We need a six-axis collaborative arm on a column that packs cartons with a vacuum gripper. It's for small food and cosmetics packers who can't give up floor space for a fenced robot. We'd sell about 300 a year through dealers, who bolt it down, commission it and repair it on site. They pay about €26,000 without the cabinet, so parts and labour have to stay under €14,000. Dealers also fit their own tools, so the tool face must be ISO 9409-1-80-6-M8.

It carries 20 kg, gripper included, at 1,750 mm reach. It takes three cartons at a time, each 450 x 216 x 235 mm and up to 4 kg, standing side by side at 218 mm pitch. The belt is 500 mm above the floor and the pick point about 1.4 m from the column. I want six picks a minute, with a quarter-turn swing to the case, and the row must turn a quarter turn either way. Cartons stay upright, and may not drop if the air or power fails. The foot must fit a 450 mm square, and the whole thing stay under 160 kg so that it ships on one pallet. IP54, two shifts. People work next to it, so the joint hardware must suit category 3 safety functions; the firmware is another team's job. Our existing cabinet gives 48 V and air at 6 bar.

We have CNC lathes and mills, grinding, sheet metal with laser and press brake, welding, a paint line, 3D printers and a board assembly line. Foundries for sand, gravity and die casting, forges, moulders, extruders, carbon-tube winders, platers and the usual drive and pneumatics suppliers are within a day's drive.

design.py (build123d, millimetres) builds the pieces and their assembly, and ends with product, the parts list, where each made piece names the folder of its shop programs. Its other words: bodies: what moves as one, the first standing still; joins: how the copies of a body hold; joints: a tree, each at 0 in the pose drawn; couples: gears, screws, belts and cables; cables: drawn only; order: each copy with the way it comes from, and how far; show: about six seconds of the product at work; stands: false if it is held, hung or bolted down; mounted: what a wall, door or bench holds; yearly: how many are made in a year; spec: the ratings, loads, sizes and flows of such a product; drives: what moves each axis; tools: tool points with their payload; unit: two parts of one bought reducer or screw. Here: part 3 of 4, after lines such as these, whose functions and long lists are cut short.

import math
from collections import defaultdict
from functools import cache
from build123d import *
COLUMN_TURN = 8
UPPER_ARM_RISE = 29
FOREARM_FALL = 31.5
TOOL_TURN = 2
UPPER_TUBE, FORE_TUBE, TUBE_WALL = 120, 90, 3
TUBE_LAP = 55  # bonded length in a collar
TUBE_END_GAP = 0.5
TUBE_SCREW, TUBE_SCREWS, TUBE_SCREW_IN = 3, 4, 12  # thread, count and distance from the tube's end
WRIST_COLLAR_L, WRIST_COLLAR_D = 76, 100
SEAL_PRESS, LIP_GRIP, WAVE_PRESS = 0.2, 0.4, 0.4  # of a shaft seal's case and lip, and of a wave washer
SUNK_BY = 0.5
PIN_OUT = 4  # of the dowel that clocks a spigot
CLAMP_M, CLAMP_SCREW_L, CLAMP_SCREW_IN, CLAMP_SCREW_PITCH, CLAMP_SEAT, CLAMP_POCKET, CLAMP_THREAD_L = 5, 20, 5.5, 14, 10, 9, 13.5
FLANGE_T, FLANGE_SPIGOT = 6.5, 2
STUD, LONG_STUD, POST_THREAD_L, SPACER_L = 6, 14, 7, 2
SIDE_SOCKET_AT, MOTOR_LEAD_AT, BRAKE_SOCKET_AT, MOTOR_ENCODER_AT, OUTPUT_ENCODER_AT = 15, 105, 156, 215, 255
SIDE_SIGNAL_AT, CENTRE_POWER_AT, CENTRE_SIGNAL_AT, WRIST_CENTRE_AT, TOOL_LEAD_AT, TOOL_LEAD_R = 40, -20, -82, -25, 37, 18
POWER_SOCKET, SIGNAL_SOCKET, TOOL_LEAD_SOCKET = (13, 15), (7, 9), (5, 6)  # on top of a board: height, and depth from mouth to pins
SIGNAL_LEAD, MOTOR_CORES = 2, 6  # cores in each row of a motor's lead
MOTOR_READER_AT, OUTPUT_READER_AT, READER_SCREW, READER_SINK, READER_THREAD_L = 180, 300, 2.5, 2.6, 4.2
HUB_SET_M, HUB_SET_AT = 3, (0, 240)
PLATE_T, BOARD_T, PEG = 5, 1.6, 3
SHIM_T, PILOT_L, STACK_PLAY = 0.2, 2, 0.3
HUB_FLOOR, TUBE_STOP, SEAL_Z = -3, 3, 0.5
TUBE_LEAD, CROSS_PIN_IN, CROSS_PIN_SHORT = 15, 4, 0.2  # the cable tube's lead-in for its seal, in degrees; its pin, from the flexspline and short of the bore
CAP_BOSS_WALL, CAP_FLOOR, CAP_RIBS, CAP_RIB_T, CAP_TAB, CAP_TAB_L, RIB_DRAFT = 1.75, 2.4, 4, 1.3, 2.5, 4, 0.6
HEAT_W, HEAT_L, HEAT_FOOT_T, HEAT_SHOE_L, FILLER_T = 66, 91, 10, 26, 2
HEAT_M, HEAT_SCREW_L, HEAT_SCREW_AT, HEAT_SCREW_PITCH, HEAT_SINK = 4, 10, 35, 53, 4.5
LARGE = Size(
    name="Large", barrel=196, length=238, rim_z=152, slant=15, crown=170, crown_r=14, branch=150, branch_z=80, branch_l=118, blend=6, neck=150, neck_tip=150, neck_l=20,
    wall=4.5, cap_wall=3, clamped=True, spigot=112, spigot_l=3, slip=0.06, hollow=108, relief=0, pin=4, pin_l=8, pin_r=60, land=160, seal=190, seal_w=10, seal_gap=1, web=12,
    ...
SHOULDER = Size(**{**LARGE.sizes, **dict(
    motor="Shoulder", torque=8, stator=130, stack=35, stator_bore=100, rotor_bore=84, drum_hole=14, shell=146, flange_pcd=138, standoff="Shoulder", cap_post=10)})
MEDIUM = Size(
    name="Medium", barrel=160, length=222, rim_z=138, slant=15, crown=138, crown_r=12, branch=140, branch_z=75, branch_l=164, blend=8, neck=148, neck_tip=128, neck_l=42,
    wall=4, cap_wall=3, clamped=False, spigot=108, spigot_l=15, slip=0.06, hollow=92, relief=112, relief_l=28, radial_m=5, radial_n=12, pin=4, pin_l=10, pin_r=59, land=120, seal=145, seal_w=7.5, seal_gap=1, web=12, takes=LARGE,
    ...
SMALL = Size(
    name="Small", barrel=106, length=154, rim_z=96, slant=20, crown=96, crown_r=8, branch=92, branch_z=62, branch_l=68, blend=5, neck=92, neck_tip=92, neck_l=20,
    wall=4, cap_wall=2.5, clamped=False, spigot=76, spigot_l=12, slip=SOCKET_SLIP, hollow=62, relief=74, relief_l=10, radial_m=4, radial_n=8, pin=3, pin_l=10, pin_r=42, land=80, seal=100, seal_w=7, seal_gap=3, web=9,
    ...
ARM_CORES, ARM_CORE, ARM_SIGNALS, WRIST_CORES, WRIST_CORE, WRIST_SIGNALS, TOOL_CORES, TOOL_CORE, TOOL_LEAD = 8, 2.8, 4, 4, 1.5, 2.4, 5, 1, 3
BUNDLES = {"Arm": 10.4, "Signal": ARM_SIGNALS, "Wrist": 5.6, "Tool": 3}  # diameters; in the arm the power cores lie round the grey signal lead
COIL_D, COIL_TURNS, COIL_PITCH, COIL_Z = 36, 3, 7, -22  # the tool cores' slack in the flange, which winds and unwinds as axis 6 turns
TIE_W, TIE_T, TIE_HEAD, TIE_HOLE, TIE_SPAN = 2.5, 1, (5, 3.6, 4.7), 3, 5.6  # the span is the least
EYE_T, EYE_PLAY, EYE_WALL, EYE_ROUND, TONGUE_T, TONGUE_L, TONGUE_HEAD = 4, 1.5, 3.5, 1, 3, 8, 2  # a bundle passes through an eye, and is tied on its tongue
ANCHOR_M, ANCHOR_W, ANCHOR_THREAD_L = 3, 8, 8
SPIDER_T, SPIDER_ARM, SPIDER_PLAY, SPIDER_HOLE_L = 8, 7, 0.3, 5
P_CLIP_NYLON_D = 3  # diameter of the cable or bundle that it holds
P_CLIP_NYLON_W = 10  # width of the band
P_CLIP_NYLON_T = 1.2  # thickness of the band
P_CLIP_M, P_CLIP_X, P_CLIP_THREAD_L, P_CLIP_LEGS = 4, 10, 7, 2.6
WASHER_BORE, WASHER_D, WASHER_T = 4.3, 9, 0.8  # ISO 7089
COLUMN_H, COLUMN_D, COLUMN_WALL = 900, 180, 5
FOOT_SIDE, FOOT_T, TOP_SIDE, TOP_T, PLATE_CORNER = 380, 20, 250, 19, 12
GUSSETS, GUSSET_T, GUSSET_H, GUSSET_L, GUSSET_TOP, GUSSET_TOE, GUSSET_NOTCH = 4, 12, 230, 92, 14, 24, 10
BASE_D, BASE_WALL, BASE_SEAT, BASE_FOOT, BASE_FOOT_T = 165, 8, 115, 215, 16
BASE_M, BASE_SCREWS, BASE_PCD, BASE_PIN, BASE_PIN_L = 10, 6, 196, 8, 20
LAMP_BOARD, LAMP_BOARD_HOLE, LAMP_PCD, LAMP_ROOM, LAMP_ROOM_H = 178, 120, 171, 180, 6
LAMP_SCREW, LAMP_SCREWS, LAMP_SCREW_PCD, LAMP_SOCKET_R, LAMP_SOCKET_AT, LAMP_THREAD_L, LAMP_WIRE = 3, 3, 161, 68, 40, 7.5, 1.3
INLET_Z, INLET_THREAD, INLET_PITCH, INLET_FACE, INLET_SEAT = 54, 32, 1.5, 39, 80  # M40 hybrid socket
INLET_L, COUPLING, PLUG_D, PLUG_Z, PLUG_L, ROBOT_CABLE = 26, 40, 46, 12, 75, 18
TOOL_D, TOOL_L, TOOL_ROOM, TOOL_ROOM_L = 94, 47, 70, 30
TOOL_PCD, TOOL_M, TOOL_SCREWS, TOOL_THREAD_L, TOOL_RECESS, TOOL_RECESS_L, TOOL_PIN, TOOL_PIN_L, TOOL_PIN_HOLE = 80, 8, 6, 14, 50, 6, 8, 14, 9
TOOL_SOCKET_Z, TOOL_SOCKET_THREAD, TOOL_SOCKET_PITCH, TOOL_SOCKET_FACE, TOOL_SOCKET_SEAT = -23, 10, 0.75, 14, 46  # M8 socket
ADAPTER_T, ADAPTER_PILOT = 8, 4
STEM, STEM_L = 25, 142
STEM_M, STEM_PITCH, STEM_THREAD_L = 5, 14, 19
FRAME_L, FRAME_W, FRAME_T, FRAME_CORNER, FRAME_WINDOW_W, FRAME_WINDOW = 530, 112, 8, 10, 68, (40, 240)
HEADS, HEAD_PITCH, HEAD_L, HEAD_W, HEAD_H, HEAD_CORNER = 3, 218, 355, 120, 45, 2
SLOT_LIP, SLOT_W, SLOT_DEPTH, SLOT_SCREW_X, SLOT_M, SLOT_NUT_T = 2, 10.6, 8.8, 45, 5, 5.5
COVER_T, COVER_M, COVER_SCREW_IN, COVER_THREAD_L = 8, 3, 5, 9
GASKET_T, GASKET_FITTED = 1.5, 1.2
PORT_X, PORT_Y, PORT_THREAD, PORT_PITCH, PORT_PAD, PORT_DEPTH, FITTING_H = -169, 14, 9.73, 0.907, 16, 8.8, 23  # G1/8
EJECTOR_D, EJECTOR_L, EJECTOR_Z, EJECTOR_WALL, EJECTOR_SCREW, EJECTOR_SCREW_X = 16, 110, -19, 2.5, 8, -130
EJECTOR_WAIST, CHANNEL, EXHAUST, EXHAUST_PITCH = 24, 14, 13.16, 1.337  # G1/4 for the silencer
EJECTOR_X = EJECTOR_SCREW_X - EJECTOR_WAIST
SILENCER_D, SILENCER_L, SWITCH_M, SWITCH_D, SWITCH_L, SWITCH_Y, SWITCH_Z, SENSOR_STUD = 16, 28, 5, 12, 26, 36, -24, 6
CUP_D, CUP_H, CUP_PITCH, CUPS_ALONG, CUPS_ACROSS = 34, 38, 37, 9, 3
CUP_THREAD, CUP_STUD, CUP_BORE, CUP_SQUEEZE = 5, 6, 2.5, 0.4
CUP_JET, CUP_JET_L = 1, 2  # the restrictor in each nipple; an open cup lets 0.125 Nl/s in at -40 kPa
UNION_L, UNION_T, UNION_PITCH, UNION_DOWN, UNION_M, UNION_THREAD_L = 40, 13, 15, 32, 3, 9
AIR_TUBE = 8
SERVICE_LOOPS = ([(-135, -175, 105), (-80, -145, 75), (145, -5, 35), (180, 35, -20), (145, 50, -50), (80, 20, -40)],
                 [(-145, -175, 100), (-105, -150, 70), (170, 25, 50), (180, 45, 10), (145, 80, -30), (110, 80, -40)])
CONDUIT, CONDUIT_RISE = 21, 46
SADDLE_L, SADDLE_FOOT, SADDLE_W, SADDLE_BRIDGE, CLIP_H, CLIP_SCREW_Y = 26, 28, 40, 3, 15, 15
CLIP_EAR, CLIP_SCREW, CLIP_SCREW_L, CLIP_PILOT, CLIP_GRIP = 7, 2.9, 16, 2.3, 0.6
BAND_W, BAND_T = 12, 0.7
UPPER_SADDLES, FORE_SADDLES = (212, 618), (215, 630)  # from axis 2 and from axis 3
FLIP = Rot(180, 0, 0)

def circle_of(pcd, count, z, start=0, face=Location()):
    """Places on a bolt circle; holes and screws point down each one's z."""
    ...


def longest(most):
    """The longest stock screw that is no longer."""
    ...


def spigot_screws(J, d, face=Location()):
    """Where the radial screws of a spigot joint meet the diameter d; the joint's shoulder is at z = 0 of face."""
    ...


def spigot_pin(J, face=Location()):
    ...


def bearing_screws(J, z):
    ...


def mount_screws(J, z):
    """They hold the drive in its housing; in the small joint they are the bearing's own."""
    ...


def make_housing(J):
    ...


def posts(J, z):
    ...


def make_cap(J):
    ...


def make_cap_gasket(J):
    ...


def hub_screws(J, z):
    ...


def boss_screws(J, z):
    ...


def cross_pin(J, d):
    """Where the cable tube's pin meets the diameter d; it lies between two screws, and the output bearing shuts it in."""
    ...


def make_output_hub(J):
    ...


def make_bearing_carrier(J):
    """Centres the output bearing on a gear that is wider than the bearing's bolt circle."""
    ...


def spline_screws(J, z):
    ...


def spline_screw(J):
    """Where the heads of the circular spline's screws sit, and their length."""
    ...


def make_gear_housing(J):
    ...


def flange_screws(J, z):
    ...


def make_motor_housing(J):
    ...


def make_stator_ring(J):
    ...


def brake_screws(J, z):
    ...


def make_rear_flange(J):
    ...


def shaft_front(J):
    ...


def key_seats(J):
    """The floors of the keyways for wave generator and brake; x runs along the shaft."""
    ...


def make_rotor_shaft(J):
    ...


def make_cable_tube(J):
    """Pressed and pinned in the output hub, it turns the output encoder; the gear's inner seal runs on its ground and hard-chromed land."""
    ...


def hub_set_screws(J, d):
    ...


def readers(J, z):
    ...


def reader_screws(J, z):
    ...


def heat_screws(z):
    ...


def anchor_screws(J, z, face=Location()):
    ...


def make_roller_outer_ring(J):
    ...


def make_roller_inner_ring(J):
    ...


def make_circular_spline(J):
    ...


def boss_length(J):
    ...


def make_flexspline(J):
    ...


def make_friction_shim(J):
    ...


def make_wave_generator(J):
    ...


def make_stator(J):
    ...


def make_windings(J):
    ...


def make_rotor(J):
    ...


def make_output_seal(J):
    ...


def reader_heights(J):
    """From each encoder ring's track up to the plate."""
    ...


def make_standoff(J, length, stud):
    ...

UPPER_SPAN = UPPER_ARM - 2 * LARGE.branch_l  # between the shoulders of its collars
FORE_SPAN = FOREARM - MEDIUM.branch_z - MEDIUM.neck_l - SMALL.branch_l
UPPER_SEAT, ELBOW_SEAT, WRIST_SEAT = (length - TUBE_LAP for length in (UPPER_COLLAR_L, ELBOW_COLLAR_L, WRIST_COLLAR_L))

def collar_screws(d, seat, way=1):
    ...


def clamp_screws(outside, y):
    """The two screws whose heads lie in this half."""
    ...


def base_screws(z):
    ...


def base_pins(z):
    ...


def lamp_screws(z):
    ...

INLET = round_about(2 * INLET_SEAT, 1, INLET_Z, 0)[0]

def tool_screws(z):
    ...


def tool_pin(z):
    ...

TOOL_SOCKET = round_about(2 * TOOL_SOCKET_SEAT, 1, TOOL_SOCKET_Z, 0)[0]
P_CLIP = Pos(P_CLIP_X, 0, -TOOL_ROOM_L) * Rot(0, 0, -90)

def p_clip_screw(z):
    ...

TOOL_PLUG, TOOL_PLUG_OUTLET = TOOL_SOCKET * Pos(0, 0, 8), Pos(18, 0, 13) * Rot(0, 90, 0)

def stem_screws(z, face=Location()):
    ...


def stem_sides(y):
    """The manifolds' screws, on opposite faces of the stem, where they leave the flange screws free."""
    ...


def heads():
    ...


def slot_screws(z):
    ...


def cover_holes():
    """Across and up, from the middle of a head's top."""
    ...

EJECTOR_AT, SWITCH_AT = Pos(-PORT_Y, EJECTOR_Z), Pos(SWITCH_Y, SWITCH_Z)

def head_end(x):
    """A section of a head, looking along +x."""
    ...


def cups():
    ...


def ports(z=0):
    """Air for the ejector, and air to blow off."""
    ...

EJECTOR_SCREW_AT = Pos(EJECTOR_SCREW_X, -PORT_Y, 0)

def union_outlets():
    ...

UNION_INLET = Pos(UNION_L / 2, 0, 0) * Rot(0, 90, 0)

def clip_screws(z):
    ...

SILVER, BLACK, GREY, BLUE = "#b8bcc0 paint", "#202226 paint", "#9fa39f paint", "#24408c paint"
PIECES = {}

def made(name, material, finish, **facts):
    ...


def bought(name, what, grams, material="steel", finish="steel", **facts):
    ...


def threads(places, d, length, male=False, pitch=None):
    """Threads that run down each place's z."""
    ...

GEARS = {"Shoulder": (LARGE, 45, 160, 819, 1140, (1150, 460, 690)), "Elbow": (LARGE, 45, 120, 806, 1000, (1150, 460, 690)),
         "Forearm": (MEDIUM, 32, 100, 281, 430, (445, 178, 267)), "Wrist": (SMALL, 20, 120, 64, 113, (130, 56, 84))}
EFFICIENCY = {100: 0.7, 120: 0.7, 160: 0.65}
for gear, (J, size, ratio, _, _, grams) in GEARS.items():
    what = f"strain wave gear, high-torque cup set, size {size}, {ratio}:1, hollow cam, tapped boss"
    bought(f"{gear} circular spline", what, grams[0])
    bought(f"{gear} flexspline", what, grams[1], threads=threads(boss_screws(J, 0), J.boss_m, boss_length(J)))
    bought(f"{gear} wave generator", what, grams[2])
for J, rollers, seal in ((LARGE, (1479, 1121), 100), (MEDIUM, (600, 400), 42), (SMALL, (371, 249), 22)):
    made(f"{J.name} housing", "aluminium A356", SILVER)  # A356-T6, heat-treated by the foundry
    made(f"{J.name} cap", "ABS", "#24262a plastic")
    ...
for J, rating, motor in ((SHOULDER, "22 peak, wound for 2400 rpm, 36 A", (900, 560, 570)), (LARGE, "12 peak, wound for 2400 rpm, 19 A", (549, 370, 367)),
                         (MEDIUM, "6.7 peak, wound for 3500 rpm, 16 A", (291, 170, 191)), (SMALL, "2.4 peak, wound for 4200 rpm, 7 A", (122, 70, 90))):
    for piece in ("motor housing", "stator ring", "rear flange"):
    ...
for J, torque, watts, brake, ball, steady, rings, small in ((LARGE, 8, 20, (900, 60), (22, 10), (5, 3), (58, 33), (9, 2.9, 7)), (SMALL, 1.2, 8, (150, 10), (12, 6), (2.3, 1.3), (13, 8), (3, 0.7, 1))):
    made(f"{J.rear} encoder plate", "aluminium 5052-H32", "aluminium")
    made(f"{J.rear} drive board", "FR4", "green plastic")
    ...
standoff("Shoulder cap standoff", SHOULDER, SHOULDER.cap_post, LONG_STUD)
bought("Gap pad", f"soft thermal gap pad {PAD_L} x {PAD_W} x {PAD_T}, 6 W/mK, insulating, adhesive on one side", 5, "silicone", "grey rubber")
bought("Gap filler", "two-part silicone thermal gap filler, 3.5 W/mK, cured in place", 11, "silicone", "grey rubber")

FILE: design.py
for strap in ("Arm cable tie", "Wrist cable tie", "Arm board tie", "Signal board tie", "Wrist board tie", "Tool board tie"):
    bought(strap, f"cable tie {TIE_W} x 100, heat-stabilised nylon, 80 N ({strap.lower()})", 0.3, "PA6", "black plastic", flexible=True)
bought("P-clip", f"nylon P-clip {P_CLIP_NYLON_D} mm, {P_CLIP_NYLON_W} wide, M{P_CLIP_M}, black", 0.5, "PA6", "black plastic", flexible=True)

for piece in ("Column tube", "Foot plate", "Top plate", "Gusset", "Top gusset"):
    made(piece, "mild steel S235", GREY)
made("Base", "aluminium A356", SILVER)  # A356-T6, heat-treated by the foundry
made("Light ring", "acrylic", "#58e890 plastic")
made("Lamp board", "FR4", "green plastic")
bought("Inlet", "circular connector M40 hybrid, panel socket, M32 thread, four power contacts of 48 V 70 A, and eight for signals", 170, "brass", "nickel",
       threads=threads([Location()], INLET_THREAD, 8, True, INLET_PITCH) + threads([Pos(0, 0, INLET_L)], COUPLING, 18, True, INLET_PITCH))
bought("Inlet plug", "circular connector M40 hybrid, cable plug, four power contacts of 48 V 70 A, and eight for signals", 350, "brass", "black plastic",
       threads=threads([FLIP], COUPLING, INLET_L - PLUG_Z, pitch=INLET_PITCH))
for piece in ("Upper collar", "Elbow collar", "Wrist collar", "Upper arm tube", "Forearm tube"):
    made(piece, "aluminium 6061-T6", BLACK)
made("Base clamp half", "aluminium 7075-T6", SILVER)
made("Clamp half", "aluminium 7075-T6", SILVER)
made("Upper clamp half", "aluminium 7075-T6", BLACK, folder="clamp_half")
made("Tool flange", "aluminium 7075-T6", "aluminium")
bought("Tool socket", "tool I/O socket M8, 8 contacts, screw-in body M10 x 0.75, 30 V 1.5 A", 8, "brass", "nickel",
       threads=threads([Location()], TOOL_SOCKET_THREAD, 8, True, TOOL_SOCKET_PITCH) + threads([Pos(0, 0, 8)], 8, 4, pitch=1))
bought("Tool plug", "sensor plug M8, angled, 8 contacts, with three moulded leads, 30 V 1.5 A", 10, "PA6", "black plastic", threads=threads([Location()], 8, 3.5, True, 1))
for piece in ("Adapter", "Stem", "Cross frame"):
    made(piece, "aluminium 6061-T6", "aluminium")
made("Head body", "aluminium 6063-T6", "aluminium")
made("Head cover", "aluminium 6061-T6", BLUE)
made("Exhaust cover", "aluminium 6061-T6", BLUE)
made("Head gasket", "rubber EPDM", "black rubber")
bought("Ejector", f"multi-stage vacuum ejector cartridge {EJECTOR_D} x {EJECTOR_L}, 6 bar, -75 kPa, 0.9 Nl/s at -40 kPa, with non-return valve and O-rings", 20, "PA6", "black plastic")
bought("Push-in fitting", f"push-in fitting G1/8, {AIR_TUBE} mm tube", 16, "brass", "nickel", threads=threads([Location()], PORT_THREAD, 6, True, PORT_PITCH))
bought("Blow-off valve", f"push-in check valve G1/8, {AIR_TUBE} mm tube, opens towards its thread at 1.5 bar", 18, "brass", "nickel", threads=threads([Location()], PORT_THREAD, 6, True, PORT_PITCH))
bought("Silencer", "through-flow silencer G1/4", 4, "HDPE", "black plastic", threads=threads([Location()], EXHAUST, SENSOR_STUD, True, EXHAUST_PITCH))
bought("Vacuum switch", f"vacuum switch M{SWITCH_M}, set to -40 kPa, 12 to 24 V 15 mA, NPN output", 6, "PBT-GF30", "black plastic", threads=threads([Location()], SWITCH_M, SENSOR_STUD, True))
bought("Suction cup", f"vacuum bellows cup {CUP_D}, 2.5 folds, on an M{CUP_THREAD} nipple with a {CUP_JET} mm flow restrictor and filter mesh", 7, "rubber NBR", "#1560a8 rubber",
       threads=threads([FLIP], CUP_THREAD, CUP_STUD, True))
bought("Slot nut", f"slot nut M{SLOT_M}, slot 6", 6, finish="zinc steel", threads=threads([Location()], SLOT_M, SLOT_NUT_T))
bought("Air manifold", f"push-in manifold, {AIR_TUBE} mm tube, one in and three out", 18, "PBT-GF30", "black plastic")
bought("Carton", "carton 450 x 216 x 235, packed", 4000, "card", "#b01e32 paint", prop=True)
for piece in ("Upper saddle", "Forearm saddle", "Conduit clip", "Upper spider", "Forearm spider", "Large cable anchor", "Small cable anchor"):
    made(piece, "PA12", "#202226 plastic")
made("Heat bridge", "aluminium 6061-T6", "aluminium")
made("Conduit guide", "PA12", "#202226 plastic")
for piece, tube in (("Upper band", UPPER_TUBE), ("Forearm band", FORE_TUBE)):
    bought(piece, f"worm-drive hose clip DIN 3017, {tube - 10} to {tube + 10}, {BAND_W} wide", 38, "stainless steel 304", "stainless steel", flexible=True)


# ---------------------------------------------------------------- where the pieces go, and in which order

PLACES, JOINS, COPIES = defaultdict(list), [], {}
BODIES = defaultdict(list, ground=[])
ABOVE, BELOW = 1, -1
BRIGHT = ("Countersunk screw M3x16", "Countersunk screw M4x16")  # in the heads' covers and round the wrist


def fit(name, body, *places):
    """Books copies of a piece on a body, and gives their names."""
    copies = [f"{name}-{len(PLACES[name]) + k + 1}" for k in range(len(places))]
    PLACES[name] += places
    BODIES[body] += copies
    COPIES.update(zip(copies, places))
    return copies


def standard(kind, norm, size, body, places):
    PIECES[f"{kind} {size}"] = {"bought": f"{norm} {size}", **({"finish": "zinc steel"} if f"{kind} {size}" in BRIGHT else {})}
    return fit(f"{kind} {size}", body, *places)


def socket_screws(m, length, body, places, frame=Location()):
    return standard("Socket screw", "ISO4762", f"M{m}x{length}", body, [frame * at for at in places])


def sunk_screws(m, length, body, places, frame=Location()):
    return standard("Countersunk screw", "ISO10642", f"M{m}x{length}", body, [frame * at * Pos(0, 0, -SUNK_BY) for at in places])


def set_screws(m, length, body, places, frame=Location()):
    """The places are those of their tips."""
    return standard("Set screw", "ISO4026", f"M{m}x{length}", body, [frame * at * Pos(0, 0, length) for at in places])


def dowels(d, length, body, places, frame=Location()):
    return standard("Dowel", "ISO2338", f"{d}x{length}", body, [frame * at for at in places])


def join(first, second, how):
    JOINS.extend([a, b, how] for a in first for b in second)


def along(frame, x=0, y=0, z=0):
    return [round(v, 6) for v in (frame * Pos(x, y, z)).position - frame.position]


def point(frame, x=0, y=0, z=0):
    return [round(v, 3) for v in (frame * Pos(x, y, z)).position]


def put(copies, frame=None, side=ABOVE, travel=0):
    """A step of assembly; the copies come along the frame's z."""
    return {"put": copies} if frame is None else {"put": copies, "from": along(frame, z=side), "travel": travel}


def drive_in(copies, travel=60):
    """Screws that lie side by side go in together, each from its head's side."""
    return put(copies, COPIES[copies[0]], ABOVE, travel)


def one_by_one(copies, travel=40):
    return [drive_in([copy], travel) for copy in copies]


def group(name, steps):
    return {"group": name, "steps": steps}


def spigot_joint(J, outside, body, face):
    """The radial screws that hold a spigot in its socket."""
    return one_by_one(sunk_screws(J.radial_m, longest((outside - J.hollow) / 2 + 2.5), body, spigot_screws(J, outside), face))


def clamp_joint(name, body, face, flanges, outside=LARGE.branch):
    """Two halves come from the sides, and their screws wedge the flanges together."""
    sides = [face * Rot(0, 0, turn) for turn in (0, 180)]
    halves = fit(name, body, *sides)
    join(halves, flanges, "clamp")
    return [*[put([half], side * Rot(-90, 0, 0), ABOVE, 90) for half, side in zip(halves, sides)],
            *[drive_in(socket_screws(CLAMP_M, CLAMP_SCREW_L, body, clamp_screws(outside, CLAMP_SEAT), side), 70) for side in sides]]


def tie(name, body, place, holder):
    strap = fit(name, body, place)
    join(strap, holder, "tie")
    return {"put": strap, "in_place": "tied"}


def board_tie(J, bundle):
    """Where a bundle lies on the board; it runs along x."""
    return Rot(0, 0, J.ties[bundle]) * Pos(J.tie_r, 0, J.board_z + BOARD_T + BUNDLES[bundle] / 2)


def clocking_pin(J, body, spigot, face):
    pin = dowels(J.pin, J.pin_l, body, [at * Pos(0, 0, -PIN_OUT) for at in spigot_pin(J)], face)
    join(pin, spigot, "press")
    return put(pin, face, BELOW, 40)

class Drive:
    """One of the six axes: its housing at frame, its output at turned, and the two links that they belong to."""

    def __init__(self, name, J, gear, frame, turned, case, output, travel, speed, bundles=("Arm", "Signal")):
        self.name, self.J, self.gear, self.frame, self.turned, self.bundles = name, J, gear, frame, turned, bundles
        self.ratio, mean, self.peak = GEARS[gear][2:5]
        self.rated = min(mean, math.floor(J.torque * self.ratio * EFFICIENCY[self.ratio]))
        self.case, self.output, self.rotor, self.travel, self.speed = case, output, f"{name} rotor", travel, speed
        self.socket = turned * Pos(0, 0, -self.J.neck_l)
        self.branch = frame * self.J.branch_face
        self.tie_at = turned * Pos(0, 0, HUB_FLOOR - J.anchor_h - EYE_T - TONGUE_L / 2)

    def fixed(self, name, z=0):
        return fit(name, self.case, self.frame * Pos(0, 0, z))

    def spinning(self, name, z=0):
        return fit(name, self.rotor, self.frame * Pos(0, 0, z))

    def driven(self, name, z=0):
        return fit(name, self.output, self.turned * Pos(0, 0, z))

    def motor_steps(self):
        """Motor, brake and gear make a cartridge that is built on the bench."""
        J, F = self.J, self.frame
        case, shaft = self.fixed(f"{J.motor} motor housing"), self.spinning(f"{J.motor} rotor shaft")
        self.stator, self.magnets = self.fixed(f"{J.motor} stator", J.stack_z), self.spinning(f"{J.motor} rotor", J.stack_z)
        front, rear = [self.fixed(f"{J.rear} ball outer ring", z) + self.spinning(f"{J.rear} ball inner ring", z) for z in (J.front_ball_z, J.rear_ball_z)]
        seal = fit(f"{J.rear} input seal", self.case, F * Pos(0, 0, J.lip_z + J.lip_w) * FLIP)
        self.cam, self.cup = self.spinning(f"{self.gear} wave generator", J.spline_z), self.driven(f"{self.gear} flexspline", J.boss_z)
        cam_clip, hub_clip = [self.spinning(f"{J.rear} circlip", z) for z in (J.spline_z - J.clip_t, J.clip_z)]
        hub, ring = self.spinning(f"{J.rear} brake hub", J.brake_z), self.spinning(f"{J.rear} motor encoder ring", J.ring_z)
        backing, tube_seal = self.fixed(f"{J.motor} stator ring"), fit(f"{J.rear} tube seal", self.rotor, F * Pos(0, 0, shaft_front(J) + J.tube_seal_w) * FLIP)
        keys = [{"put": fit(f"{J.rear} key", self.rotor, F * at), "path": [along(F, x=2 * J.key), along(F, z=40 * side)]} for at, side in zip(key_seats(J), (BELOW, ABOVE))]
        join(self.magnets, shaft, "glue")
        join(ring, hub, "glue")
        join(front[1:] + rear[1:] + tube_seal, shaft, "press")
        join(cam_clip + hub_clip, shaft, "snap")
        join(self.stator + backing, case, "glue")
        join(seal, case, "press")
        head, length = spline_screw(J)
        # The front bearing floats on the wave washer, which preloads both. The gear's screws are tightened while the motor turns slowly, which centres the mesh
        return [put(case), put(self.fixed(f"{J.rear} wave washer", J.washer_z - WAVE_PRESS), F, ABOVE, 70), put(front, F, ABOVE, 70),
                put(self.stator + self.fixed(f"{J.motor} windings", J.stack_z), F, ABOVE, 70), put(backing, F, ABOVE, 30),
                group(self.rotor, [put(shaft), put(self.magnets, F, ABOVE, 100), put(tube_seal, F, BELOW, 10)]), put([f"@{self.rotor}"], F, ABOVE, 120),
                put(self.fixed(f"{J.motor} rear flange"), F, ABOVE, 60), drive_in(socket_screws(J.flange_m, 4 * J.flange_m, self.case, flange_screws(J, J.brake_z), F)),
                put(rear, F, ABOVE, 60), keys[1], put(self.fixed(f"{J.rear} brake", J.brake_z) + self.spinning(f"{J.rear} brake disc", J.brake_z), F, ABOVE, 50),
                drive_in(socket_screws(J.brake_m, longest(J.brake_h + FLANGE_T + FLANGE_SPIGOT), self.case, brake_screws(J, J.brake_z + J.brake_h), F)),
                group(f"{self.name} brake hub", [put(hub), put(ring, F, ABOVE, 20)]), put([f"@{self.name} brake hub"], F, ABOVE, 40), put(hub_clip, F, ABOVE, 20),
                put(seal, F, BELOW, 50), keys[0], put(self.cam, F, BELOW, 40), put(cam_clip, F, BELOW, 20),
                put(self.fixed(f"{self.gear} circular spline", J.spline_z), F, BELOW, 40), put(self.cup, F, BELOW, 50), put(self.fixed(f"{J.name} gear housing"), F, BELOW, 50),
                drive_in(socket_screws(J.spline_m, length, self.case, spline_screws(J, head), F))]

    def output_steps(self):
        J, F, O = self.J, self.frame, self.turned
        head, rim = J.bearing_z + J.bearing_m + 0.4, J.gear_z - PILOT_L
        carrier = [put(self.fixed(f"{J.name} bearing carrier"), F, BELOW, 60),
                   drive_in(socket_screws(J.bearing_m, longest(J.web_z - rim), self.case, mount_screws(J, rim), F), 80)] if J.carrier else []
        shim = self.driven(f"{J.name} friction shim", J.boss_z - SHIM_T)
        seal, self.hub, self.tube = self.fixed(f"{J.name} output seal", SEAL_Z), self.driven(f"{J.name} output hub"), self.driven(f"{J.motor} cable tube")
        pin = dowels(J.cross_pin, J.cross_pin_l, self.output, cross_pin(J, J.tube_bore + 2 * CROSS_PIN_SHORT), O)
        join(seal, self.housing, "press")
        join(self.tube + pin, self.hub, "press")
        return [*carrier, put(self.fixed(f"{J.name} roller outer ring", J.bearing_z) + self.driven(f"{J.name} roller inner ring", J.bearing_z), F, BELOW, 50),
                drive_in(socket_screws(J.bearing_m, longest((J.flange_z if J.carrier else J.web_z + 2) - head), self.case, bearing_screws(J, head), F)),
                put(seal, F, BELOW, 20), group(f"{self.name} hub", [put(self.hub), put(shim, F, ABOVE, 10), put(self.tube, F, ABOVE, 40), drive_in(pin, 40),
                                                                    clocking_pin(J, self.output, self.hub, self.socket)]),
                put([f"@{self.name} hub"], F, BELOW, J.tube_end + 10),
                drive_in(socket_screws(J.bearing_m, longest(J.gear_z - HUB_FLOOR - 2), self.output, hub_screws(J, HUB_FLOOR), O), 100),
                drive_in(socket_screws(J.boss_m, longest(J.boss_z + boss_length(J) - J.boss_floor), self.output, boss_screws(J, J.boss_floor), O), 120)]

    def anchor_steps(self):
        """The harness is tied to the hub and to the board, so it twists in the cable tube only."""
        J, floor = self.J, self.turned * Pos(0, 0, HUB_FLOOR) * FLIP
        anchor = fit(f"{J.rear} cable anchor", self.output, floor)
        return [put(anchor, floor, ABOVE, 40), drive_in(socket_screws(ANCHOR_M, 16, self.output, anchor_screws(J, J.anchor_h + EYE_T), floor)),
                tie(f"{J.bundle} cable tie", self.output, self.tie_at, anchor)]

    def board_steps(self):
        """Plate, readers, bearing, hub and output ring are one unit, which two set screws couple to the cable tube."""
        J, F, P = self.J, self.frame, self.frame * Pos(0, 0, self.J.plate_z)

        def on_posts(name, z):
            return put(fit(name, self.case, *[F * at for at in posts(J, z)]), F, ABOVE, 40)

        plate, top = self.fixed(f"{J.rear} encoder plate", J.plate_z), J.plate_z + PLATE_T
        heads = [fit(f"{J.rear} {side} encoder reader", self.case, F * at)[0] for side, at in zip(("motor", "output"), readers(J, J.plate_z))]
        steady = self.fixed(f"{J.rear} steady outer ring", J.plate_z) + self.driven(f"{J.rear} steady inner ring", J.plate_z)
        hub, ring = fit(f"{J.rear} encoder hub", self.output, P), self.driven(f"{J.rear} output encoder ring", J.track_z - J.ring_t)
        end = self.driven(f"{J.rear} tube bush", J.tube_end)
        pad = fit("Gap pad", self.case, F * circle_of(2 * J.pad_r, 1, top, MOTOR_LEAD_AT)[0]) if J.shelf else []
        join(steady[:1] + pad, plate, "glue")
        join(steady[1:], hub, "press")
        join(ring, hub, "glue")
        join(end, self.tube, "glue")
        board, (bridge, filler) = self.fixed(f"{J.rear} drive board", J.board_z), self.heat_steps() if J is SHOULDER else ([], [])
        ties = [tie(f"{bundle} board tie", self.case, F * board_tie(J, bundle) * Rot(0, -90, 0), board) for bundle in self.bundles]
        return [on_posts(f"{J.rear} plate standoff", J.brake_z),
                group(f"{self.name} encoders", [put(plate), put(steady, F, BELOW, 10), put(heads, F, BELOW, 20),
                                                drive_in(socket_screws(READER_SCREW, 6, self.case, reader_screws(J, top - READER_SINK), F)), put(hub, F, BELOW, 20), put(ring, F, BELOW, 10), *bridge]),
                put([f"@{self.name} encoders"], F, ABOVE, HEAT_L + 10 if bridge else 40), *filler,
                *one_by_one(set_screws(HUB_SET_M, math.ceil((J.steady + 3 - J.tube) / 2), self.output, hub_set_screws(J, J.tube), P)),
                put(end + pad, F, ABOVE, 20), on_posts(f"{J.rear} spacer", top),
                put(board, F, ABOVE, 40), on_posts(f"{J.standoff} cap standoff", J.board_z + BOARD_T), *ties]

    def heat_steps(self):
        """The heat bridge is screwed under the plate on thermal paste; once it hangs in the housing, the gap at its shoe is filled."""
        at = self.frame * Rot(0, 0, MOTOR_LEAD_AT) * Pos(0, 0, self.J.plate_z)
        bridge, filler = fit("Heat bridge", self.case, at), fit("Gap filler", self.case, at)
        join(filler, bridge + self.housing, "glue")
        return ([put(bridge, at, BELOW, 30), drive_in(socket_screws(HEAT_M, HEAT_SCREW_L, self.case, heat_screws(HEAT_SINK - HEAT_FOOT_T), at))],
                [{"put": filler, "in_place": "poured"}])

    def build(self, anchored=True):
        """The joint, open at its cap, as it leaves the bench."""
        self.housing = self.fixed(f"{self.J.name} housing")
        motor = f"{self.name} cartridge"
        return group(f"{self.name} joint", [put(self.housing), group(motor, self.motor_steps()), put([f"@{motor}"], self.frame, BELOW, self.J.plate_z),
                                            *self.output_steps(), *(self.anchor_steps() if anchored else []), *self.board_steps()])

    def close(self):
        J, F = self.J, self.frame
        gasket = fit(f"{J.name} cap gasket", self.case, F * J.rim_plane.location)
        join(gasket, self.housing, "glue")
        return [put(gasket, F, ABOVE, 130), put(self.fixed(f"{J.name} cap"), F, ABOVE, 130),
                drive_in(socket_screws(J.post_m, 8, self.case, posts(J, J.cap_z + CAP_FLOOR), F))]


def on_spigot(J, socket):
    """The frame of a joint whose output stands in this socket."""
    return socket * Pos(0, 0, J.neck_l)


def on_branch(J, socket):
    """The frame of a joint whose branch is this socket."""
    return socket * J.branch_face.inverse()


COLUMN = Rot(0, 0, COLUMN_TURN)
BASE = Pos(0, 0, COLUMN_H) * COLUMN
FULL_TURN, BEND, ELBOW_LIMIT = [-360, 360], UPPER_ARM_RISE + FOREARM_FALL, 160
at = on_spigot(LARGE, BASE * Pos(0, 0, BASE_SEAT))
A1 = Drive("base", LARGE, "Shoulder", at * Rot(0, 0, -COLUMN_TURN), at, "shoulder", "ground", FULL_TURN, 120)
at = on_spigot(LARGE, A1.branch)
A2 = Drive("shoulder", SHOULDER, "Shoulder", at * Rot(0, 0, -90 - UPPER_ARM_RISE), at, "upper arm", "shoulder", FULL_TURN, 120)
at = on_branch(LARGE, A2.branch * Pos(0, 0, UPPER_SPAN) * FLIP)
A3 = Drive("elbow", LARGE, "Elbow", at, at * Rot(0, 0, BEND - 180), "upper arm", "elbow", [-ELBOW_LIMIT - BEND, ELBOW_LIMIT - BEND], 150)
at = on_branch(MEDIUM, A3.socket)
A4 = Drive("forearm roll", MEDIUM, "Forearm", at, at, "elbow", "forearm", FULL_TURN, 210, ["Wrist"])
at = on_branch(SMALL, A4.socket * Pos(0, 0, -FORE_SPAN))
A5 = Drive("wrist tilt", SMALL, "Wrist", at, at * Rot(0, 0, 90 + FOREARM_FALL), "forearm", "wrist", FULL_TURN, 210, ["Wrist"])
at = on_branch(SMALL, A5.socket)
A6 = Drive("tool turn", SMALL, "Wrist", at, at * Rot(0, 0, 180 + TOOL_TURN), "wrist", "tool", FULL_TURN, 210, ["Tool"])
AXES = [A1, A2, A3, A4, A5, A6]
TOOL = A6.socket * Pos(0, 0, -TOOL_L)
STEM_TOP = TOOL * Pos(0, 0, -ADAPTER_T)
HEAD_TOP = STEM_TOP * Pos(0, 0, -STEM_L - FRAME_T)
UNIONS = [STEM_TOP * Pos(0, side * (STEM + UNION_T) / 2, -UNION_DOWN) for side in (-1, 1)]
# Each long link as seen from its own axis: x along it, z above it
UPPER_LINK = Pos((A2.frame * Pos(0, 0, LARGE.branch_z)).position) * Rot(0, 0, -90) * Rot(0, -UPPER_ARM_RISE, 0)
FORE_LINK = Pos((A4.frame * Pos(0, 0, MEDIUM.branch_z)).position) * Rot(0, 0, -90) * Rot(0, FOREARM_FALL, 0)


def column_steps():
    foot, tube = fit("Foot plate", "ground", COLUMN), fit("Column tube", "ground", COLUMN * Pos(0, 0, FOOT_T))
    top = fit("Top plate", "ground", BASE * Pos(0, 0, -TOP_T))
    ribs = [COLUMN * at for at in circle_of(COLUMN_D, GUSSETS, FOOT_T) + circle_of(COLUMN_D, GUSSETS, COLUMN_H - TOP_T, 0, FLIP)]
    places = [at * Pos(0, GUSSET_T / 2, 0) * Rot(90, 0, 0) for at in ribs]
    lower, upper = fit("Gusset", "ground", *places[:GUSSETS]), fit("Top gusset", "ground", *places[GUSSETS:])
    pins = dowels(BASE_PIN, BASE_PIN_L, "ground", base_pins(-BASE_PIN_L / 2), BASE)
    join(foot + top + lower + upper, tube, "weld")
    join(lower, foot, "weld")
    join(upper, top, "weld")
    join(pins, top, "press")
    return [put(foot), put(tube, BASE, ABOVE, 50), put(top, BASE, ABOVE, 50), *[put([gusset], at * Rot(0, 90, 0), ABOVE, 120) for gusset, at in zip(lower + upper, ribs)],
            put(pins, BASE, ABOVE, 30)]


def base_steps():
    base, ring = fit("Base", "ground", BASE), fit("Light ring", "ground", BASE * Pos(0, 0, BASE_FOOT_T))
    join(ring, base, "glue")
    return [group("base", [put(base), put(ring, BASE, ABOVE, 130), put(fit("Lamp board", "ground", BASE * Pos(0, 0, LAMP_ROOM_H - BOARD_T)), BASE, BELOW, 20),
                           drive_in(socket_screws(LAMP_SCREW, 8, "ground", lamp_screws(LAMP_ROOM_H - BOARD_T), BASE)), drive_in(fit("Inlet", "ground", BASE * INLET))]),
            put(["@base"], BASE, ABOVE, 30), drive_in(socket_screws(BASE_M, 30, "ground", base_screws(BASE_FOOT_T), BASE))]


SPIDER_TIE = Pos(0, 0, (SPIDER_T + TONGUE_L) / 2)


def spider_at(collar, seat, way=1):
    """Its tongue points out of the tube."""
    return collar * Pos(0, 0, collar_screws(0, seat, way)[0].position.Z) * Rot(0, 90 + 90 * way, 0)


def collar_steps(name, tube, body, frame, outside, seat, way=1):
    """A collar is bonded on its tube and locked by four screws, which also hold the harness's spider."""
    d, kind, bundle = (UPPER_TUBE, "Upper", "Arm") if body == "upper arm" else (FORE_TUBE, "Forearm", "Wrist")
    at = spider_at(frame, seat, way)
    collar, spider = fit(name, body, frame), fit(f"{kind} spider", body, at)
    join(collar, tube, "glue")
    return collar, [put(spider, at, ABOVE, 30), put(collar, frame, -way, TUBE_LAP + 10),
                    *one_by_one(sunk_screws(TUBE_SCREW, longest((outside - d) / 2 + TUBE_WALL + 3), body, collar_screws(outside, seat, way), frame)),
                    tie(f"{bundle} cable tie", body, at * SPIDER_TIE, spider)]


def upper_arm_steps():
    tube = fit("Upper arm tube", "upper arm", A2.branch * Pos(0, 0, UPPER_SEAT + TUBE_END_GAP))
    steps = [put(tube)]
    for end in (A2.branch, A3.branch):
        collar, bonding = collar_steps("Upper collar", tube, "upper arm", end, LARGE.branch, UPPER_SEAT)
        steps += [*bonding, clocking_pin(LARGE, "upper arm", collar, end)]
    return steps


def forearm_steps():
    tube = fit("Forearm tube", "forearm", A5.branch * Pos(0, 0, WRIST_SEAT + TUBE_END_GAP))
    collar, bonding = collar_steps("Wrist collar", tube, "forearm", A5.branch, WRIST_COLLAR_D, WRIST_SEAT)
    return [put(tube), *bonding, clocking_pin(SMALL, "forearm", collar, A5.branch), *collar_steps("Elbow collar", tube, "forearm", A4.socket, MEDIUM.neck_tip, ELBOW_SEAT, -1)[1]]


def arm_steps():
    """From the base outwards, each part is pushed on its spigot, and then clamped or screwed all round."""
    steps = []

    def add_on(part, face, side):
        steps.extend([part, put([f"@{part['group']}"], face, side, 50)])

    add_on(A1.build(), A1.socket, ABOVE)
    steps += clamp_joint("Base clamp half", "ground", A1.socket, ["Base-1"] + A1.hub, BASE_D)
    add_on(A2.build(), A2.socket, ABOVE)
    steps += clamp_joint("Clamp half", "shoulder", A2.socket, A1.housing + A2.hub)
    add_on(group("upper arm", upper_arm_steps()), A2.branch, ABOVE)
    steps += clamp_joint("Upper clamp half", "upper arm", A2.branch, A2.housing + ["Upper collar-1"])
    add_on(A3.build(), A3.branch, BELOW)
    steps += clamp_joint("Upper clamp half", "upper arm", A3.branch, A3.housing + ["Upper collar-2"])
    add_on(A4.build(anchored=False), A3.socket, BELOW)
    steps += clamp_joint("Clamp half", "elbow", A3.socket, A4.housing + A3.hub)
    flange = [put(fit("Tool flange", "tool", A6.socket)), drive_in(fit("Tool socket", "tool", A6.socket * TOOL_SOCKET)),
              put(fit("P-clip", "tool", A6.socket * P_CLIP), A6.socket, ABOVE, 40),
              put(standard("Washer", "ISO7089", f"M{P_CLIP_M}", "tool", [A6.socket * at for at in p_clip_screw(P_CLIP_LEGS)]), A6.socket, ABOVE, 40),
              drive_in(socket_screws(P_CLIP_M, 8, "tool", p_clip_screw(P_CLIP_LEGS + WASHER_T), A6.socket))]
    for part, face, J, outside, body in ((group("forearm", forearm_steps()), A4.socket, MEDIUM, MEDIUM.neck_tip, "forearm"), (A5.build(), A5.branch, SMALL, SMALL.branch, "forearm"),
                                         (A6.build(anchored=False), A5.socket, SMALL, SMALL.branch, "wrist"), (group("tool flange", flange), A6.socket, SMALL, TOOL_D, "tool")):
        add_on(part, face, BELOW)
        steps += spigot_joint(J, outside, body, face)
    return steps + [step for axis in AXES for step in axis.close()]


EXHAUST_FACE = head_end(HEAD_L / 2 + GASKET_FITTED + COVER_T)


def head_steps(H):
    near, far = H * head_end(-HEAD_L / 2), H * head_end(HEAD_L / 2)
    body, ejector = fit("Head body", "tool", H), fit("Ejector", "tool", H * head_end(EJECTOR_X) * EJECTOR_AT)
    nuts = fit("Slot nut", "tool", *[H * at for at in slot_screws(-SLOT_LIP)])
    lock = set_screws(EJECTOR_SCREW, 12, "tool", [EJECTOR_SCREW_AT * Pos(0, 0, EJECTOR_Z + EJECTOR_D / 2 - 2)], H)
    steps = [put(body), put(ejector, near, BELOW, 150), drive_in(lock), put(nuts[:2], near, BELOW, HEAD_L / 2), put(nuts[2:], far, ABOVE, HEAD_L / 2)]
    for end, side, name in ((near, BELOW, "Head cover"), (far, ABOVE, "Exhaust cover")):
        cover = end * Pos(0, 0, side * GASKET_FITTED) * Rot(0, 90 - 90 * side, 0)
        steps += [put(fit("Head gasket", "tool", end * Pos(0, 0, min(0, side * GASKET_T))), end, side, 20), put(fit(name, "tool", cover), end, side, 20),
                  drive_in(sunk_screws(COVER_M, 16, "tool", cover_holes(), cover * Pos(0, 0, COVER_T)))]
    return steps + [drive_in(fit("Push-in fitting", "tool", H * ports()[0]) + fit("Blow-off valve", "tool", H * ports()[1])),
                    drive_in(fit("Silencer", "tool", H * EXHAUST_FACE * EJECTOR_AT) + fit("Vacuum switch", "tool", H * EXHAUST_FACE * SWITCH_AT)),
                    put(fit("Suction cup", "tool", *[H * at for at in cups()]), H, BELOW, 20)]


def gripper_steps():
    adapter, pin = fit("Adapter", "tool", TOOL), dowels(TOOL_PIN, TOOL_PIN_L, "tool", [at * FLIP for at in tool_pin(-ADAPTER_T)], TOOL)
    stem, frame = fit("Stem", "tool", STEM_TOP), fit("Cross frame", "tool", HEAD_TOP)
    join(pin + stem, adapter, "press")
    join(stem, frame, "press")
    steps = [group("stem", [put(stem), put(adapter, TOOL, ABOVE, 20), put(pin, TOOL, ABOVE, 30),
                            drive_in(sunk_screws(STEM_M, 25, "tool", stem_screws(ADAPTER_PILOT), TOOL))]),
             put(["@stem"], TOOL, BELOW, 30), drive_in(socket_screws(TOOL_M, 20, "tool", tool_screws(-ADAPTER_T), TOOL), STEM_L + 30),
             put(frame, TOOL, BELOW, 20), drive_in(sunk_screws(STEM_M, 20, "tool", stem_screws(0, FLIP), HEAD_TOP))]
    for k, at in enumerate(heads(), 1):
        steps += [group(f"head {k}", head_steps(HEAD_TOP * at)), put([f"@head {k}"], TOOL, BELOW, 40),
                  drive_in(socket_screws(SLOT_M, 16, "tool", slot_screws(FRAME_T), HEAD_TOP * at), 30)]
    seats = [STEM_TOP * at for at in stem_sides(STEM / 2 + UNION_T)]
    for union, screws in zip(UNIONS, (seats[:2], seats[2:])):
        steps += [put(fit("Air manifold", "tool", union), screws[0], ABOVE, 40), drive_in(socket_screws(UNION_M, 20, "tool", screws))]
    return steps + [drive_in(fit("Tool plug", "tool", A6.socket * TOOL_PLUG), 20)]


def conduit_steps(kind, body, link, tube, name, places, clip):
    steps = []
    for x in places:
        at, top = link * Pos(x, 0, 0), tube / 2 + CONDUIT_RISE
        saddle, band = fit(f"{kind} saddle", body, at), fit(f"{kind} band", body, at)
        join(band, saddle + [f"{name}-1"], "clamp")
        steps += [put(saddle, at, ABOVE, 30), {"put": band, "in_place": "threaded"}, put(fit(clip, body, at * Pos(0, 0, top)), at, ABOVE, 30),
                  drive_in(standard("Tapping screw", "TAPPING", f"{CLIP_SCREW}x{CLIP_SCREW_L}", body, [at * screw for screw in clip_screws(top + CLIP_EAR)]), 30)]
    return steps


ORDER = [*column_steps(), *base_steps(), *arm_steps(), *gripper_steps(),
         *conduit_steps("Upper", "upper arm", UPPER_LINK, UPPER_TUBE, "Upper arm tube", UPPER_SADDLES, "Conduit guide"),
         *conduit_steps("Forearm", "forearm", FORE_LINK, FORE_TUBE, "Forearm tube", FORE_SADDLES, "Conduit clip"),
         drive_in(fit("Inlet plug", "ground", BASE * INLET * Pos(0, 0, PLUG_Z))),
         put(fit("Carton", "tool", *[HEAD_TOP * at * Pos(0, 0, CUP_SQUEEZE - HEAD_H - CUP_H) for at in heads()]), TOOL, BELOW, 30)]


# ---------------------------------------------------------------- cables and hoses


def via(body, frame, at, way=None):
    return [body, point(frame, *at)] + ([along(frame, *way)] if way else [])


def backwards(points):
    return [[body, at] + [[-v for v in way] for way in rest] for body, at, *rest in points[::-1]]


def cable(d, finish, *points):
    return {"d": d, "finish": finish, "through": list(points)}


AHEAD, RISING, FALLING = (1, 0, 0), (0, 0, 1), (0, 0, -1)


def cores(wires, points):
    """Loose cores, each a diameter and a finish, side by side round one way."""
    spread = sum(d for d, _ in wires) / len(wires) / (2 * math.sin(math.pi / len(wires))) + 0.1
    sections = [Plane(points[0][1], z_dir=points[0][2])]
    for _, at, way in points[1:]:
        across, before, way = sections[-1].x_dir, sections[-1].z_dir, Vector(way)
        sections.append(Plane(at, x_dir=across - (before + way) * across.dot(way) / (1 + before.dot(way)), z_dir=way))
    return [cable(d, finish, *[via(body, plane.location * place, (0, 0, 0), RISING) for (body, *_), plane in zip(points, sections)])
            for (d, finish), place in zip(wires, circle_of(2 * spread, len(wires), 0))]


def tied(body, place):
    """Along a tongue and through its eye, which lies up the place's z"""
    return [via(body, place, (0, 0, z), RISING) for z in (-TONGUE_L / 2 - TONGUE_HEAD, TONGUE_L / 2 + SPIDER_T)]


def through_tube(body, *spiders):
    """From spider to spider"""
    first, last = (tied(body, COPIES[spider] * SPIDER_TIE * FLIP) for spider in spiders)
    return first + backwards(last)


def centre_way(A, bundle, mouth, socket):
    """From the hub's mouth through the cable tube and the tie on top of the board into a socket"""
    J, F, d = A.J, A.frame * board_tie(A.J, bundle), BUNDLES[bundle]
    bend = J.tie_r - TIE_W
    return [via(A.output, A.turned, (0, 0, J.tube_z), RISING), via(A.case, F, (-J.tie_r, 0, -bend), RISING), via(A.case, F, (-TIE_W, 0, 0), AHEAD), via(A.case, F, (TIE_W, 0, 0), AHEAD),
            via(A.case, F, (mouth + socket[1] - J.tie_r, 0, (socket[0] - d) / 2), AHEAD)]


def side_way(A, angle=SIDE_SOCKET_AT):
    """From a socket under the board, past the motor and out along the branch"""
    J, F = A.J, A.frame * Rot(0, 0, angle)
    gap, bend = (J.sleeve + J.barrel) / 4 - J.wall / 2, 2 * BUNDLES[J.bundle]
    return [via(A.case, F, (J.socket_r, 0, J.board_z), FALLING), via(A.case, F, (gap, 0, J.brake_z), FALLING),
            via(A.case, A.frame, (gap, 0, J.branch_z + bend), FALLING), via(A.case, A.frame, (gap + bend, 0, J.branch_z), AHEAD)]


def joint_leads(A):
    """Motor, with two cores to a phase in each row, brake and both encoders, each to its socket under the board"""
    J, F = A.J, A.frame

    def socket(angle, out=0, aside=0):
        return via(A.case, F * Rot(0, 0, angle), (J.socket_r + out, aside, J.board_z), RISING)

    lead, coil = F * Rot(0, 0, MOTOR_LEAD_AT), J.stator / 2 - J.stator_rim - J.motor_lead
    under = [((coil + J.socket_r) / 2 - 2, J.back_z + FLANGE_T / 2)] if coil < J.brake / 2 - J.motor_lead else []
    leads = []
    for core in GridLocations(J.motor_lead, J.motor_lead, J.motor_rows, MOTOR_CORES).local_locations:
        out, y, _ = core.position
        leads.append(cable(J.motor_lead, "red plastic", via(A.case, lead, (coil + out, y, J.stack_end + J.coil_head), RISING), *[via(A.case, lead, (x, y, z - out), AHEAD) for x, z in under],
                           via(A.case, lead, (max(coil, J.socket_r) + out, y, J.brake_z + 3 * J.motor_lead), RISING), socket(MOTOR_LEAD_AT, out, y)))
    leads.append(cable(SIGNAL_LEAD, "blue plastic", via(A.case, F * Rot(0, 0, BRAKE_SOCKET_AT), (J.brake / 2, 0, J.brake_z + J.brake_h - 3), AHEAD), socket(BRAKE_SOCKET_AT)))
    for at, height, side, angle in zip(readers(J, J.plate_z), reader_heights(J), (1, -1), (MOTOR_ENCODER_AT, OUTPUT_ENCODER_AT)):
        leads.append(cable(SIGNAL_LEAD, "grey plastic", via(A.case, F * at, (0, side * J.reader_w / 2, -height + 2), (0, side, 0)), socket(angle)))
    return leads


def arm_links(bundle, side_at, socket):
    """The ways of the power cores or of the signal lead, from the Inlet to axis 4."""
    def centre(A):
        return tied(A.output, A.tie_at) + centre_way(A, bundle, A.J.centre_socket_r, socket)

    rise = 40
    inlet = [via("ground", BASE * INLET, (0, 0, -4), FALLING), via("ground", BASE, (rise, 0, INLET_Z), (-1, 0, 0)), via("ground", BASE, (0, 0, INLET_Z + rise), RISING)]
    return [inlet + centre(A1), side_way(A1, side_at) + centre(A2),
            side_way(A2, side_at) + through_tube("upper arm", "Upper spider-1", "Upper spider-2") + backwards(side_way(A3, side_at)), backwards(side_way(A4, side_at) + centre(A3))]


def tool_way():
    """From the Tool socket through its clip and a loose coil in the flange, to the last board"""
    F, lying, quarters = A6.socket, P_CLIP_NYLON_T + P_CLIP_NYLON_D / 2, range(4 * COIL_TURNS + 1)
    coil = [via("tool", F * Rot(0, 0, -90 * k), (0, COIL_D / 2, COIL_Z + COIL_PITCH * k / 4), AHEAD) for k in quarters]
    return [via("tool", F * TOOL_SOCKET, (0, 0, -8), FALLING), *[via("tool", F * P_CLIP, (0, side * P_CLIP_NYLON_W / 2, lying), (0, -1, 0)) for side in (1, -1)], *coil,
            via("tool", F, (COIL_D / 4, COIL_D / 4, COIL_Z + COIL_PITCH * (COIL_TURNS + 0.3)), (0, -1, 0)), *centre_way(A6, "Tool", TOOL_LEAD_R, TOOL_LEAD_SOCKET)]


def harness():
    """From board to board, and on to the tool socket; between two ties each core has 5 mm of slack, which is left out"""
    def power(d, count):
        return [(d, colour) for colour in ("red plastic", "black plastic")] * (count // 2)

    links = [core for way in arm_links("Arm", SIDE_SOCKET_AT, POWER_SOCKET) for core in cores(power(ARM_CORE, ARM_CORES), way)]
    links += [cable(ARM_SIGNALS, "grey plastic", *way) for way in arm_links("Signal", SIDE_SIGNAL_AT, SIGNAL_SOCKET)]
    for before, after, held in ((A4, A5, through_tube("forearm", "Forearm spider-1", "Forearm spider-2")), (A5, A6, tied(A5.output, A5.tie_at))):
        way = backwards(side_way(after) + held + centre_way(before, "Wrist", before.J.centre_socket_r, SIGNAL_SOCKET))
        links += cores([*power(WRIST_CORE, WRIST_CORES), (WRIST_SIGNALS, "grey plastic")], way)
    lamp = [cable(LAMP_WIRE, colour, via("ground", BASE * INLET, (side, 8, -4), FALLING), via("ground", BASE * Rot(0, 0, LAMP_SOCKET_AT), (LAMP_SOCKET_R, side, LAMP_ROOM_H), FALLING))
            for side, colour in ((1, "red plastic"), (-1, "black plastic"))]
    return [*links, *cores([(TOOL_CORE, "grey plastic")] * TOOL_CORES, backwards(tool_way())), *lamp]


def switch_leads():
    """From the tool plug down beside the stem, and over each head to its vacuum switch"""
    leads, tip = [], EXHAUST_FACE.position.X + SWITCH_L
    for k, head in enumerate(heads()):
        aside, H = (k - 1) * TOOL_LEAD, HEAD_TOP * head
        leads.append(cable(TOOL_LEAD, "black plastic", via("tool", A6.socket * TOOL_PLUG * TOOL_PLUG_OUTLET, (0, aside, 0), RISING),
                           via("tool", STEM_TOP, (STEM / 2 + TOOL_LEAD, aside, -0.6 * STEM_L), FALLING), via("tool", HEAD_TOP, (FRAME_W / 2 - 10, aside, FRAME_T + TOOL_LEAD), AHEAD),
                           via("tool", H, (HEAD_L / 2 - 20, SWITCH_Y, TOOL_LEAD), AHEAD), via("tool", H, (tip + 12, SWITCH_Y, SWITCH_Z / 2), FALLING),
                           via("tool", H * EXHAUST_FACE * SWITCH_AT, (0, 0, SWITCH_L), FALLING)))
    return leads


def robot_cable():
    """From the base's plug down the column, towards the cabinet."""
    hanging = [(225, 30, 830), (232, 25, 560), (240, 10, 330), (300, -20, 100), (270, -170, 12), (120, -270, 9), (-80, -270, 9)]
    return cable(ROBOT_CABLE, "black rubber", via("ground", BASE * INLET, (0, 0, PLUG_Z + PLUG_L), RISING), *[["ground", list(at)] for at in hanging])


CONDUIT_END = (910, 0, 98)

def conduit():
    """Corrugated conduit with both air hoses: up from the floor, round the shoulder, along the upper arm, over the elbow and down the forearm.
    It is clamped on the forearm and slides on the upper arm, so the elbow draws its length from the loop at the shoulder."""
    upper, fore = UPPER_TUBE / 2 + CONDUIT_RISE, FORE_TUBE / 2 + CONDUIT_RISE

    def clipped(body, link, x, z):
        return [via(body, link, (x + side * SADDLE_L / 2, 0, z), AHEAD) for side in (-1, 1)]

    return cable(CONDUIT, "black plastic", *[["ground", list(at)] for at in ((-300, 160, 12), (-290, 60, 300), (-290, -70, 700), (-190, -150, 790), (-50, -160, 860))],
                 *[["shoulder", list(at)] for at in ((0, -150, 990), (35, -135, 1130), (75, -85, 1235), (125, 40, 1250), (165, 150, 1195))],
                 via("upper arm", UPPER_LINK, (-40, 0, 150)), *clipped("upper arm", UPPER_LINK, UPPER_SADDLES[0], upper), via("upper arm", UPPER_LINK, (400, 0, 85)),
                 *clipped("upper arm", UPPER_LINK, UPPER_SADDLES[1], upper), ["upper arm", [185, -615, 1610]], ["elbow", [95, -740, 1685]],
                 ["forearm", [-5, -865, 1570]], *clipped("forearm", FORE_LINK, FORE_SADDLES[0], fore), via("forearm", FORE_LINK, (400, 0, 62)),
                 *clipped("forearm", FORE_LINK, FORE_SADDLES[1], fore), via("forearm", FORE_LINK, CONDUIT_END, AHEAD))


def air_hoses():
    """Blue feeds the ejectors and orange blows off; from its manifold a tube goes to each head."""
    hoses = []
    for k, (union, loop, colour) in enumerate(zip(UNIONS, SERVICE_LOOPS, ("#2438a8 plastic", "#e8502c plastic"))):
        hoses.append(cable(AIR_TUBE, colour, via("forearm", FORE_LINK, (CONDUIT_END[0], 5 - 10 * k, CONDUIT_END[2]), AHEAD),
                           via("forearm", TOOL, loop[0]), via("wrist", TOOL, loop[1]), *[via("tool", TOOL, at) for at in loop[2:]],
                           *[via("tool", union * UNION_INLET, (0, 0, z), FALLING) for z in (5, -UNION_L / 4)]))
        for outlet, head, (x, y, z) in zip(union_outlets(), heads()[::-1], ((-115, 135, 195), (-125, 5, 100), (-125, -105, 115))):
            fitting = HEAD_TOP * head * ports()[k]
            hoses.append(cable(AIR_TUBE, "#e8502c plastic", via("tool", union * outlet, (0, 0, -UNION_L / 4), RISING), via("tool", union * outlet, (0, 0, 5), RISING),
                               via("tool", HEAD_TOP, (x, y + (2 * k - 1) * PORT_Y, z)),
                               via("tool", fitting, (0, 0, FITTING_H + 5), FALLING), via("tool", fitting, (0, 0, 8), FALLING)))
    return hoses


if __name__ == "__main__":
    assembly = Compound(children=[
        *[at * make_circular_spline(LARGE) for at in PLACES["Shoulder circular spline"]],  # Shoulder circular spline
        *[at * make_flexspline(LARGE) for at in PLACES["Shoulder flexspline"]],  # Shoulder flexspline
        *[at * make_wave_generator(LARGE) for at in PLACES["Shoulder wave generator"]],  # Shoulder wave generator
        *[at * make_circular_spline(LARGE) for at in PLACES["Elbow circular spline"]],  # Elbow circular spline
        *[at * make_flexspline(LARGE) for at in PLACES["Elbow flexspline"]],  # Elbow flexspline
        *[at * make_wave_generator(LARGE) for at in PLACES["Elbow wave generator"]],  # Elbow wave generator
        *[at * make_circular_spline(MEDIUM) for at in PLACES["Forearm circular spline"]],  # Forearm circular spline
        *[at * make_flexspline(MEDIUM) for at in PLACES["Forearm flexspline"]],  # Forearm flexspline
        *[at * make_wave_generator(MEDIUM) for at in PLACES["Forearm wave generator"]],  # Forearm wave generator
        *[at * make_circular_spline(SMALL) for at in PLACES["Wrist circular spline"]],  # Wrist circular spline
        *[at * make_flexspline(SMALL) for at in PLACES["Wrist flexspline"]],  # Wrist flexspline
        *[at * make_wave_generator(SMALL) for at in PLACES["Wrist wave generator"]],  # Wrist wave generator
        *[at * make_housing(LARGE) for at in PLACES["Large housing"]],  # Large housing
        *[at * make_cap(LARGE) for at in PLACES["Large cap"]],  # Large cap
        *[at * make_cap_gasket(LARGE) for at in PLACES["Large cap gasket"]],  # Large cap gasket
        *[at * make_output_hub(LARGE) for at in PLACES["Large output hub"]],  # Large output hub
        *[at * make_bearing_carrier(LARGE) for at in PLACES["Large bearing carrier"]],  # Large bearing carrier
        *[at * make_gear_housing(LARGE) for at in PLACES["Large gear housing"]],  # Large gear housing
        *[at * make_motor_housing(LARGE) for at in PLACES["Large motor housing"]],  # Large motor housing
        *[at * make_stator_ring(LARGE) for at in PLACES["Large stator ring"]],  # Large stator ring
        *[at * make_rear_flange(LARGE) for at in PLACES["Large rear flange"]],  # Large rear flange
        *[at * make_cable_tube(LARGE) for at in PLACES["Large cable tube"]],  # Large cable tube
        *[at * make_rotor_shaft(LARGE) for at in PLACES["Large rotor shaft"]],  # Large rotor shaft
        *[at * make_stator(LARGE) for at in PLACES["Large stator"]],  # Large stator
        *[at * make_windings(LARGE) for at in PLACES["Large windings"]],  # Large windings
        *[at * make_rotor(LARGE) for at in PLACES["Large rotor"]],  # Large rotor
        *[at * make_roller_outer_ring(LARGE) for at in PLACES["Large roller outer ring"]],  # Large roller outer ring
        *[at * make_roller_inner_ring(LARGE) for at in PLACES["Large roller inner ring"]],  # Large roller inner ring
        *[at * make_output_seal(LARGE) for at in PLACES["Large output seal"]],  # Large output seal
        *[at * make_friction_shim(LARGE) for at in PLACES["Large friction shim"]],  # Large friction shim
        *[at * make_motor_housing(SHOULDER) for at in PLACES["Shoulder motor housing"]],  # Shoulder motor housing
        *[at * make_stator_ring(SHOULDER) for at in PLACES["Shoulder stator ring"]],  # Shoulder stator ring
        *[at * make_rear_flange(SHOULDER) for at in PLACES["Shoulder rear flange"]],  # Shoulder rear flange
        *[at * make_cable_tube(SHOULDER) for at in PLACES["Shoulder cable tube"]],  # Shoulder cable tube
        *[at * make_rotor_shaft(SHOULDER) for at in PLACES["Shoulder rotor shaft"]],  # Shoulder rotor shaft
        *[at * make_stator(SHOULDER) for at in PLACES["Shoulder stator"]],  # Shoulder stator
        *[at * make_windings(SHOULDER) for at in PLACES["Shoulder windings"]],  # Shoulder windings
        *[at * make_rotor(SHOULDER) for at in PLACES["Shoulder rotor"]],  # Shoulder rotor
        *[at * make_standoff(SHOULDER, SHOULDER.cap_post, LONG_STUD) for at in PLACES["Shoulder cap standoff"]],  # Shoulder cap standoff
        *[at * make_housing(MEDIUM) for at in PLACES["Medium housing"]],  # Medium housing
        *[at * make_cap(MEDIUM) for at in PLACES["Medium cap"]],  # Medium cap
        *[at * make_cap_gasket(MEDIUM) for at in PLACES["Medium cap gasket"]],  # Medium cap gasket
        *[at * make_output_hub(MEDIUM) for at in PLACES["Medium output hub"]],  # Medium output hub
        *[at * make_bearing_carrier(MEDIUM) for at in PLACES["Medium bearing carrier"]],  # Medium bearing carrier
        *[at * make_gear_housing(MEDIUM) for at in PLACES["Medium gear housing"]],  # Medium gear housing
        *[at * make_motor_housing(MEDIUM) for at in PLACES["Medium motor housing"]],  # Medium motor housing
        *[at * make_stator_ring(MEDIUM) for at in PLACES["Medium stator ring"]],  # Medium stator ring
        *[at * make_rear_flange(MEDIUM) for at in PLACES["Medium rear flange"]],  # Medium rear flange
        *[at * make_cable_tube(MEDIUM) for at in PLACES["Medium cable tube"]],  # Medium cable tube
        *[at * make_rotor_shaft(MEDIUM) for at in PLACES["Medium rotor shaft"]],  # Medium rotor shaft
        *[at * make_stator(MEDIUM) for at in PLACES["Medium stator"]],  # Medium stator
        *[at * make_windings(MEDIUM) for at in PLACES["Medium windings"]],  # Medium windings
        *[at * make_rotor(MEDIUM) for at in PLACES["Medium rotor"]],  # Medium rotor
        *[at * make_roller_outer_ring(MEDIUM) for at in PLACES["Medium roller outer ring"]],  # Medium roller outer ring
        *[at * make_roller_inner_ring(MEDIUM) for at in PLACES["Medium roller inner ring"]],  # Medium roller inner ring
        *[at * make_output_seal(MEDIUM) for at in PLACES["Medium output seal"]],  # Medium output seal
        *[at * make_friction_shim(MEDIUM) for at in PLACES["Medium friction shim"]],  # Medium friction shim
        *[at * make_housing(SMALL) for at in PLACES["Small housing"]],  # Small housing
        *[at * make_cap(SMALL) for at in PLACES["Small cap"]],  # Small cap
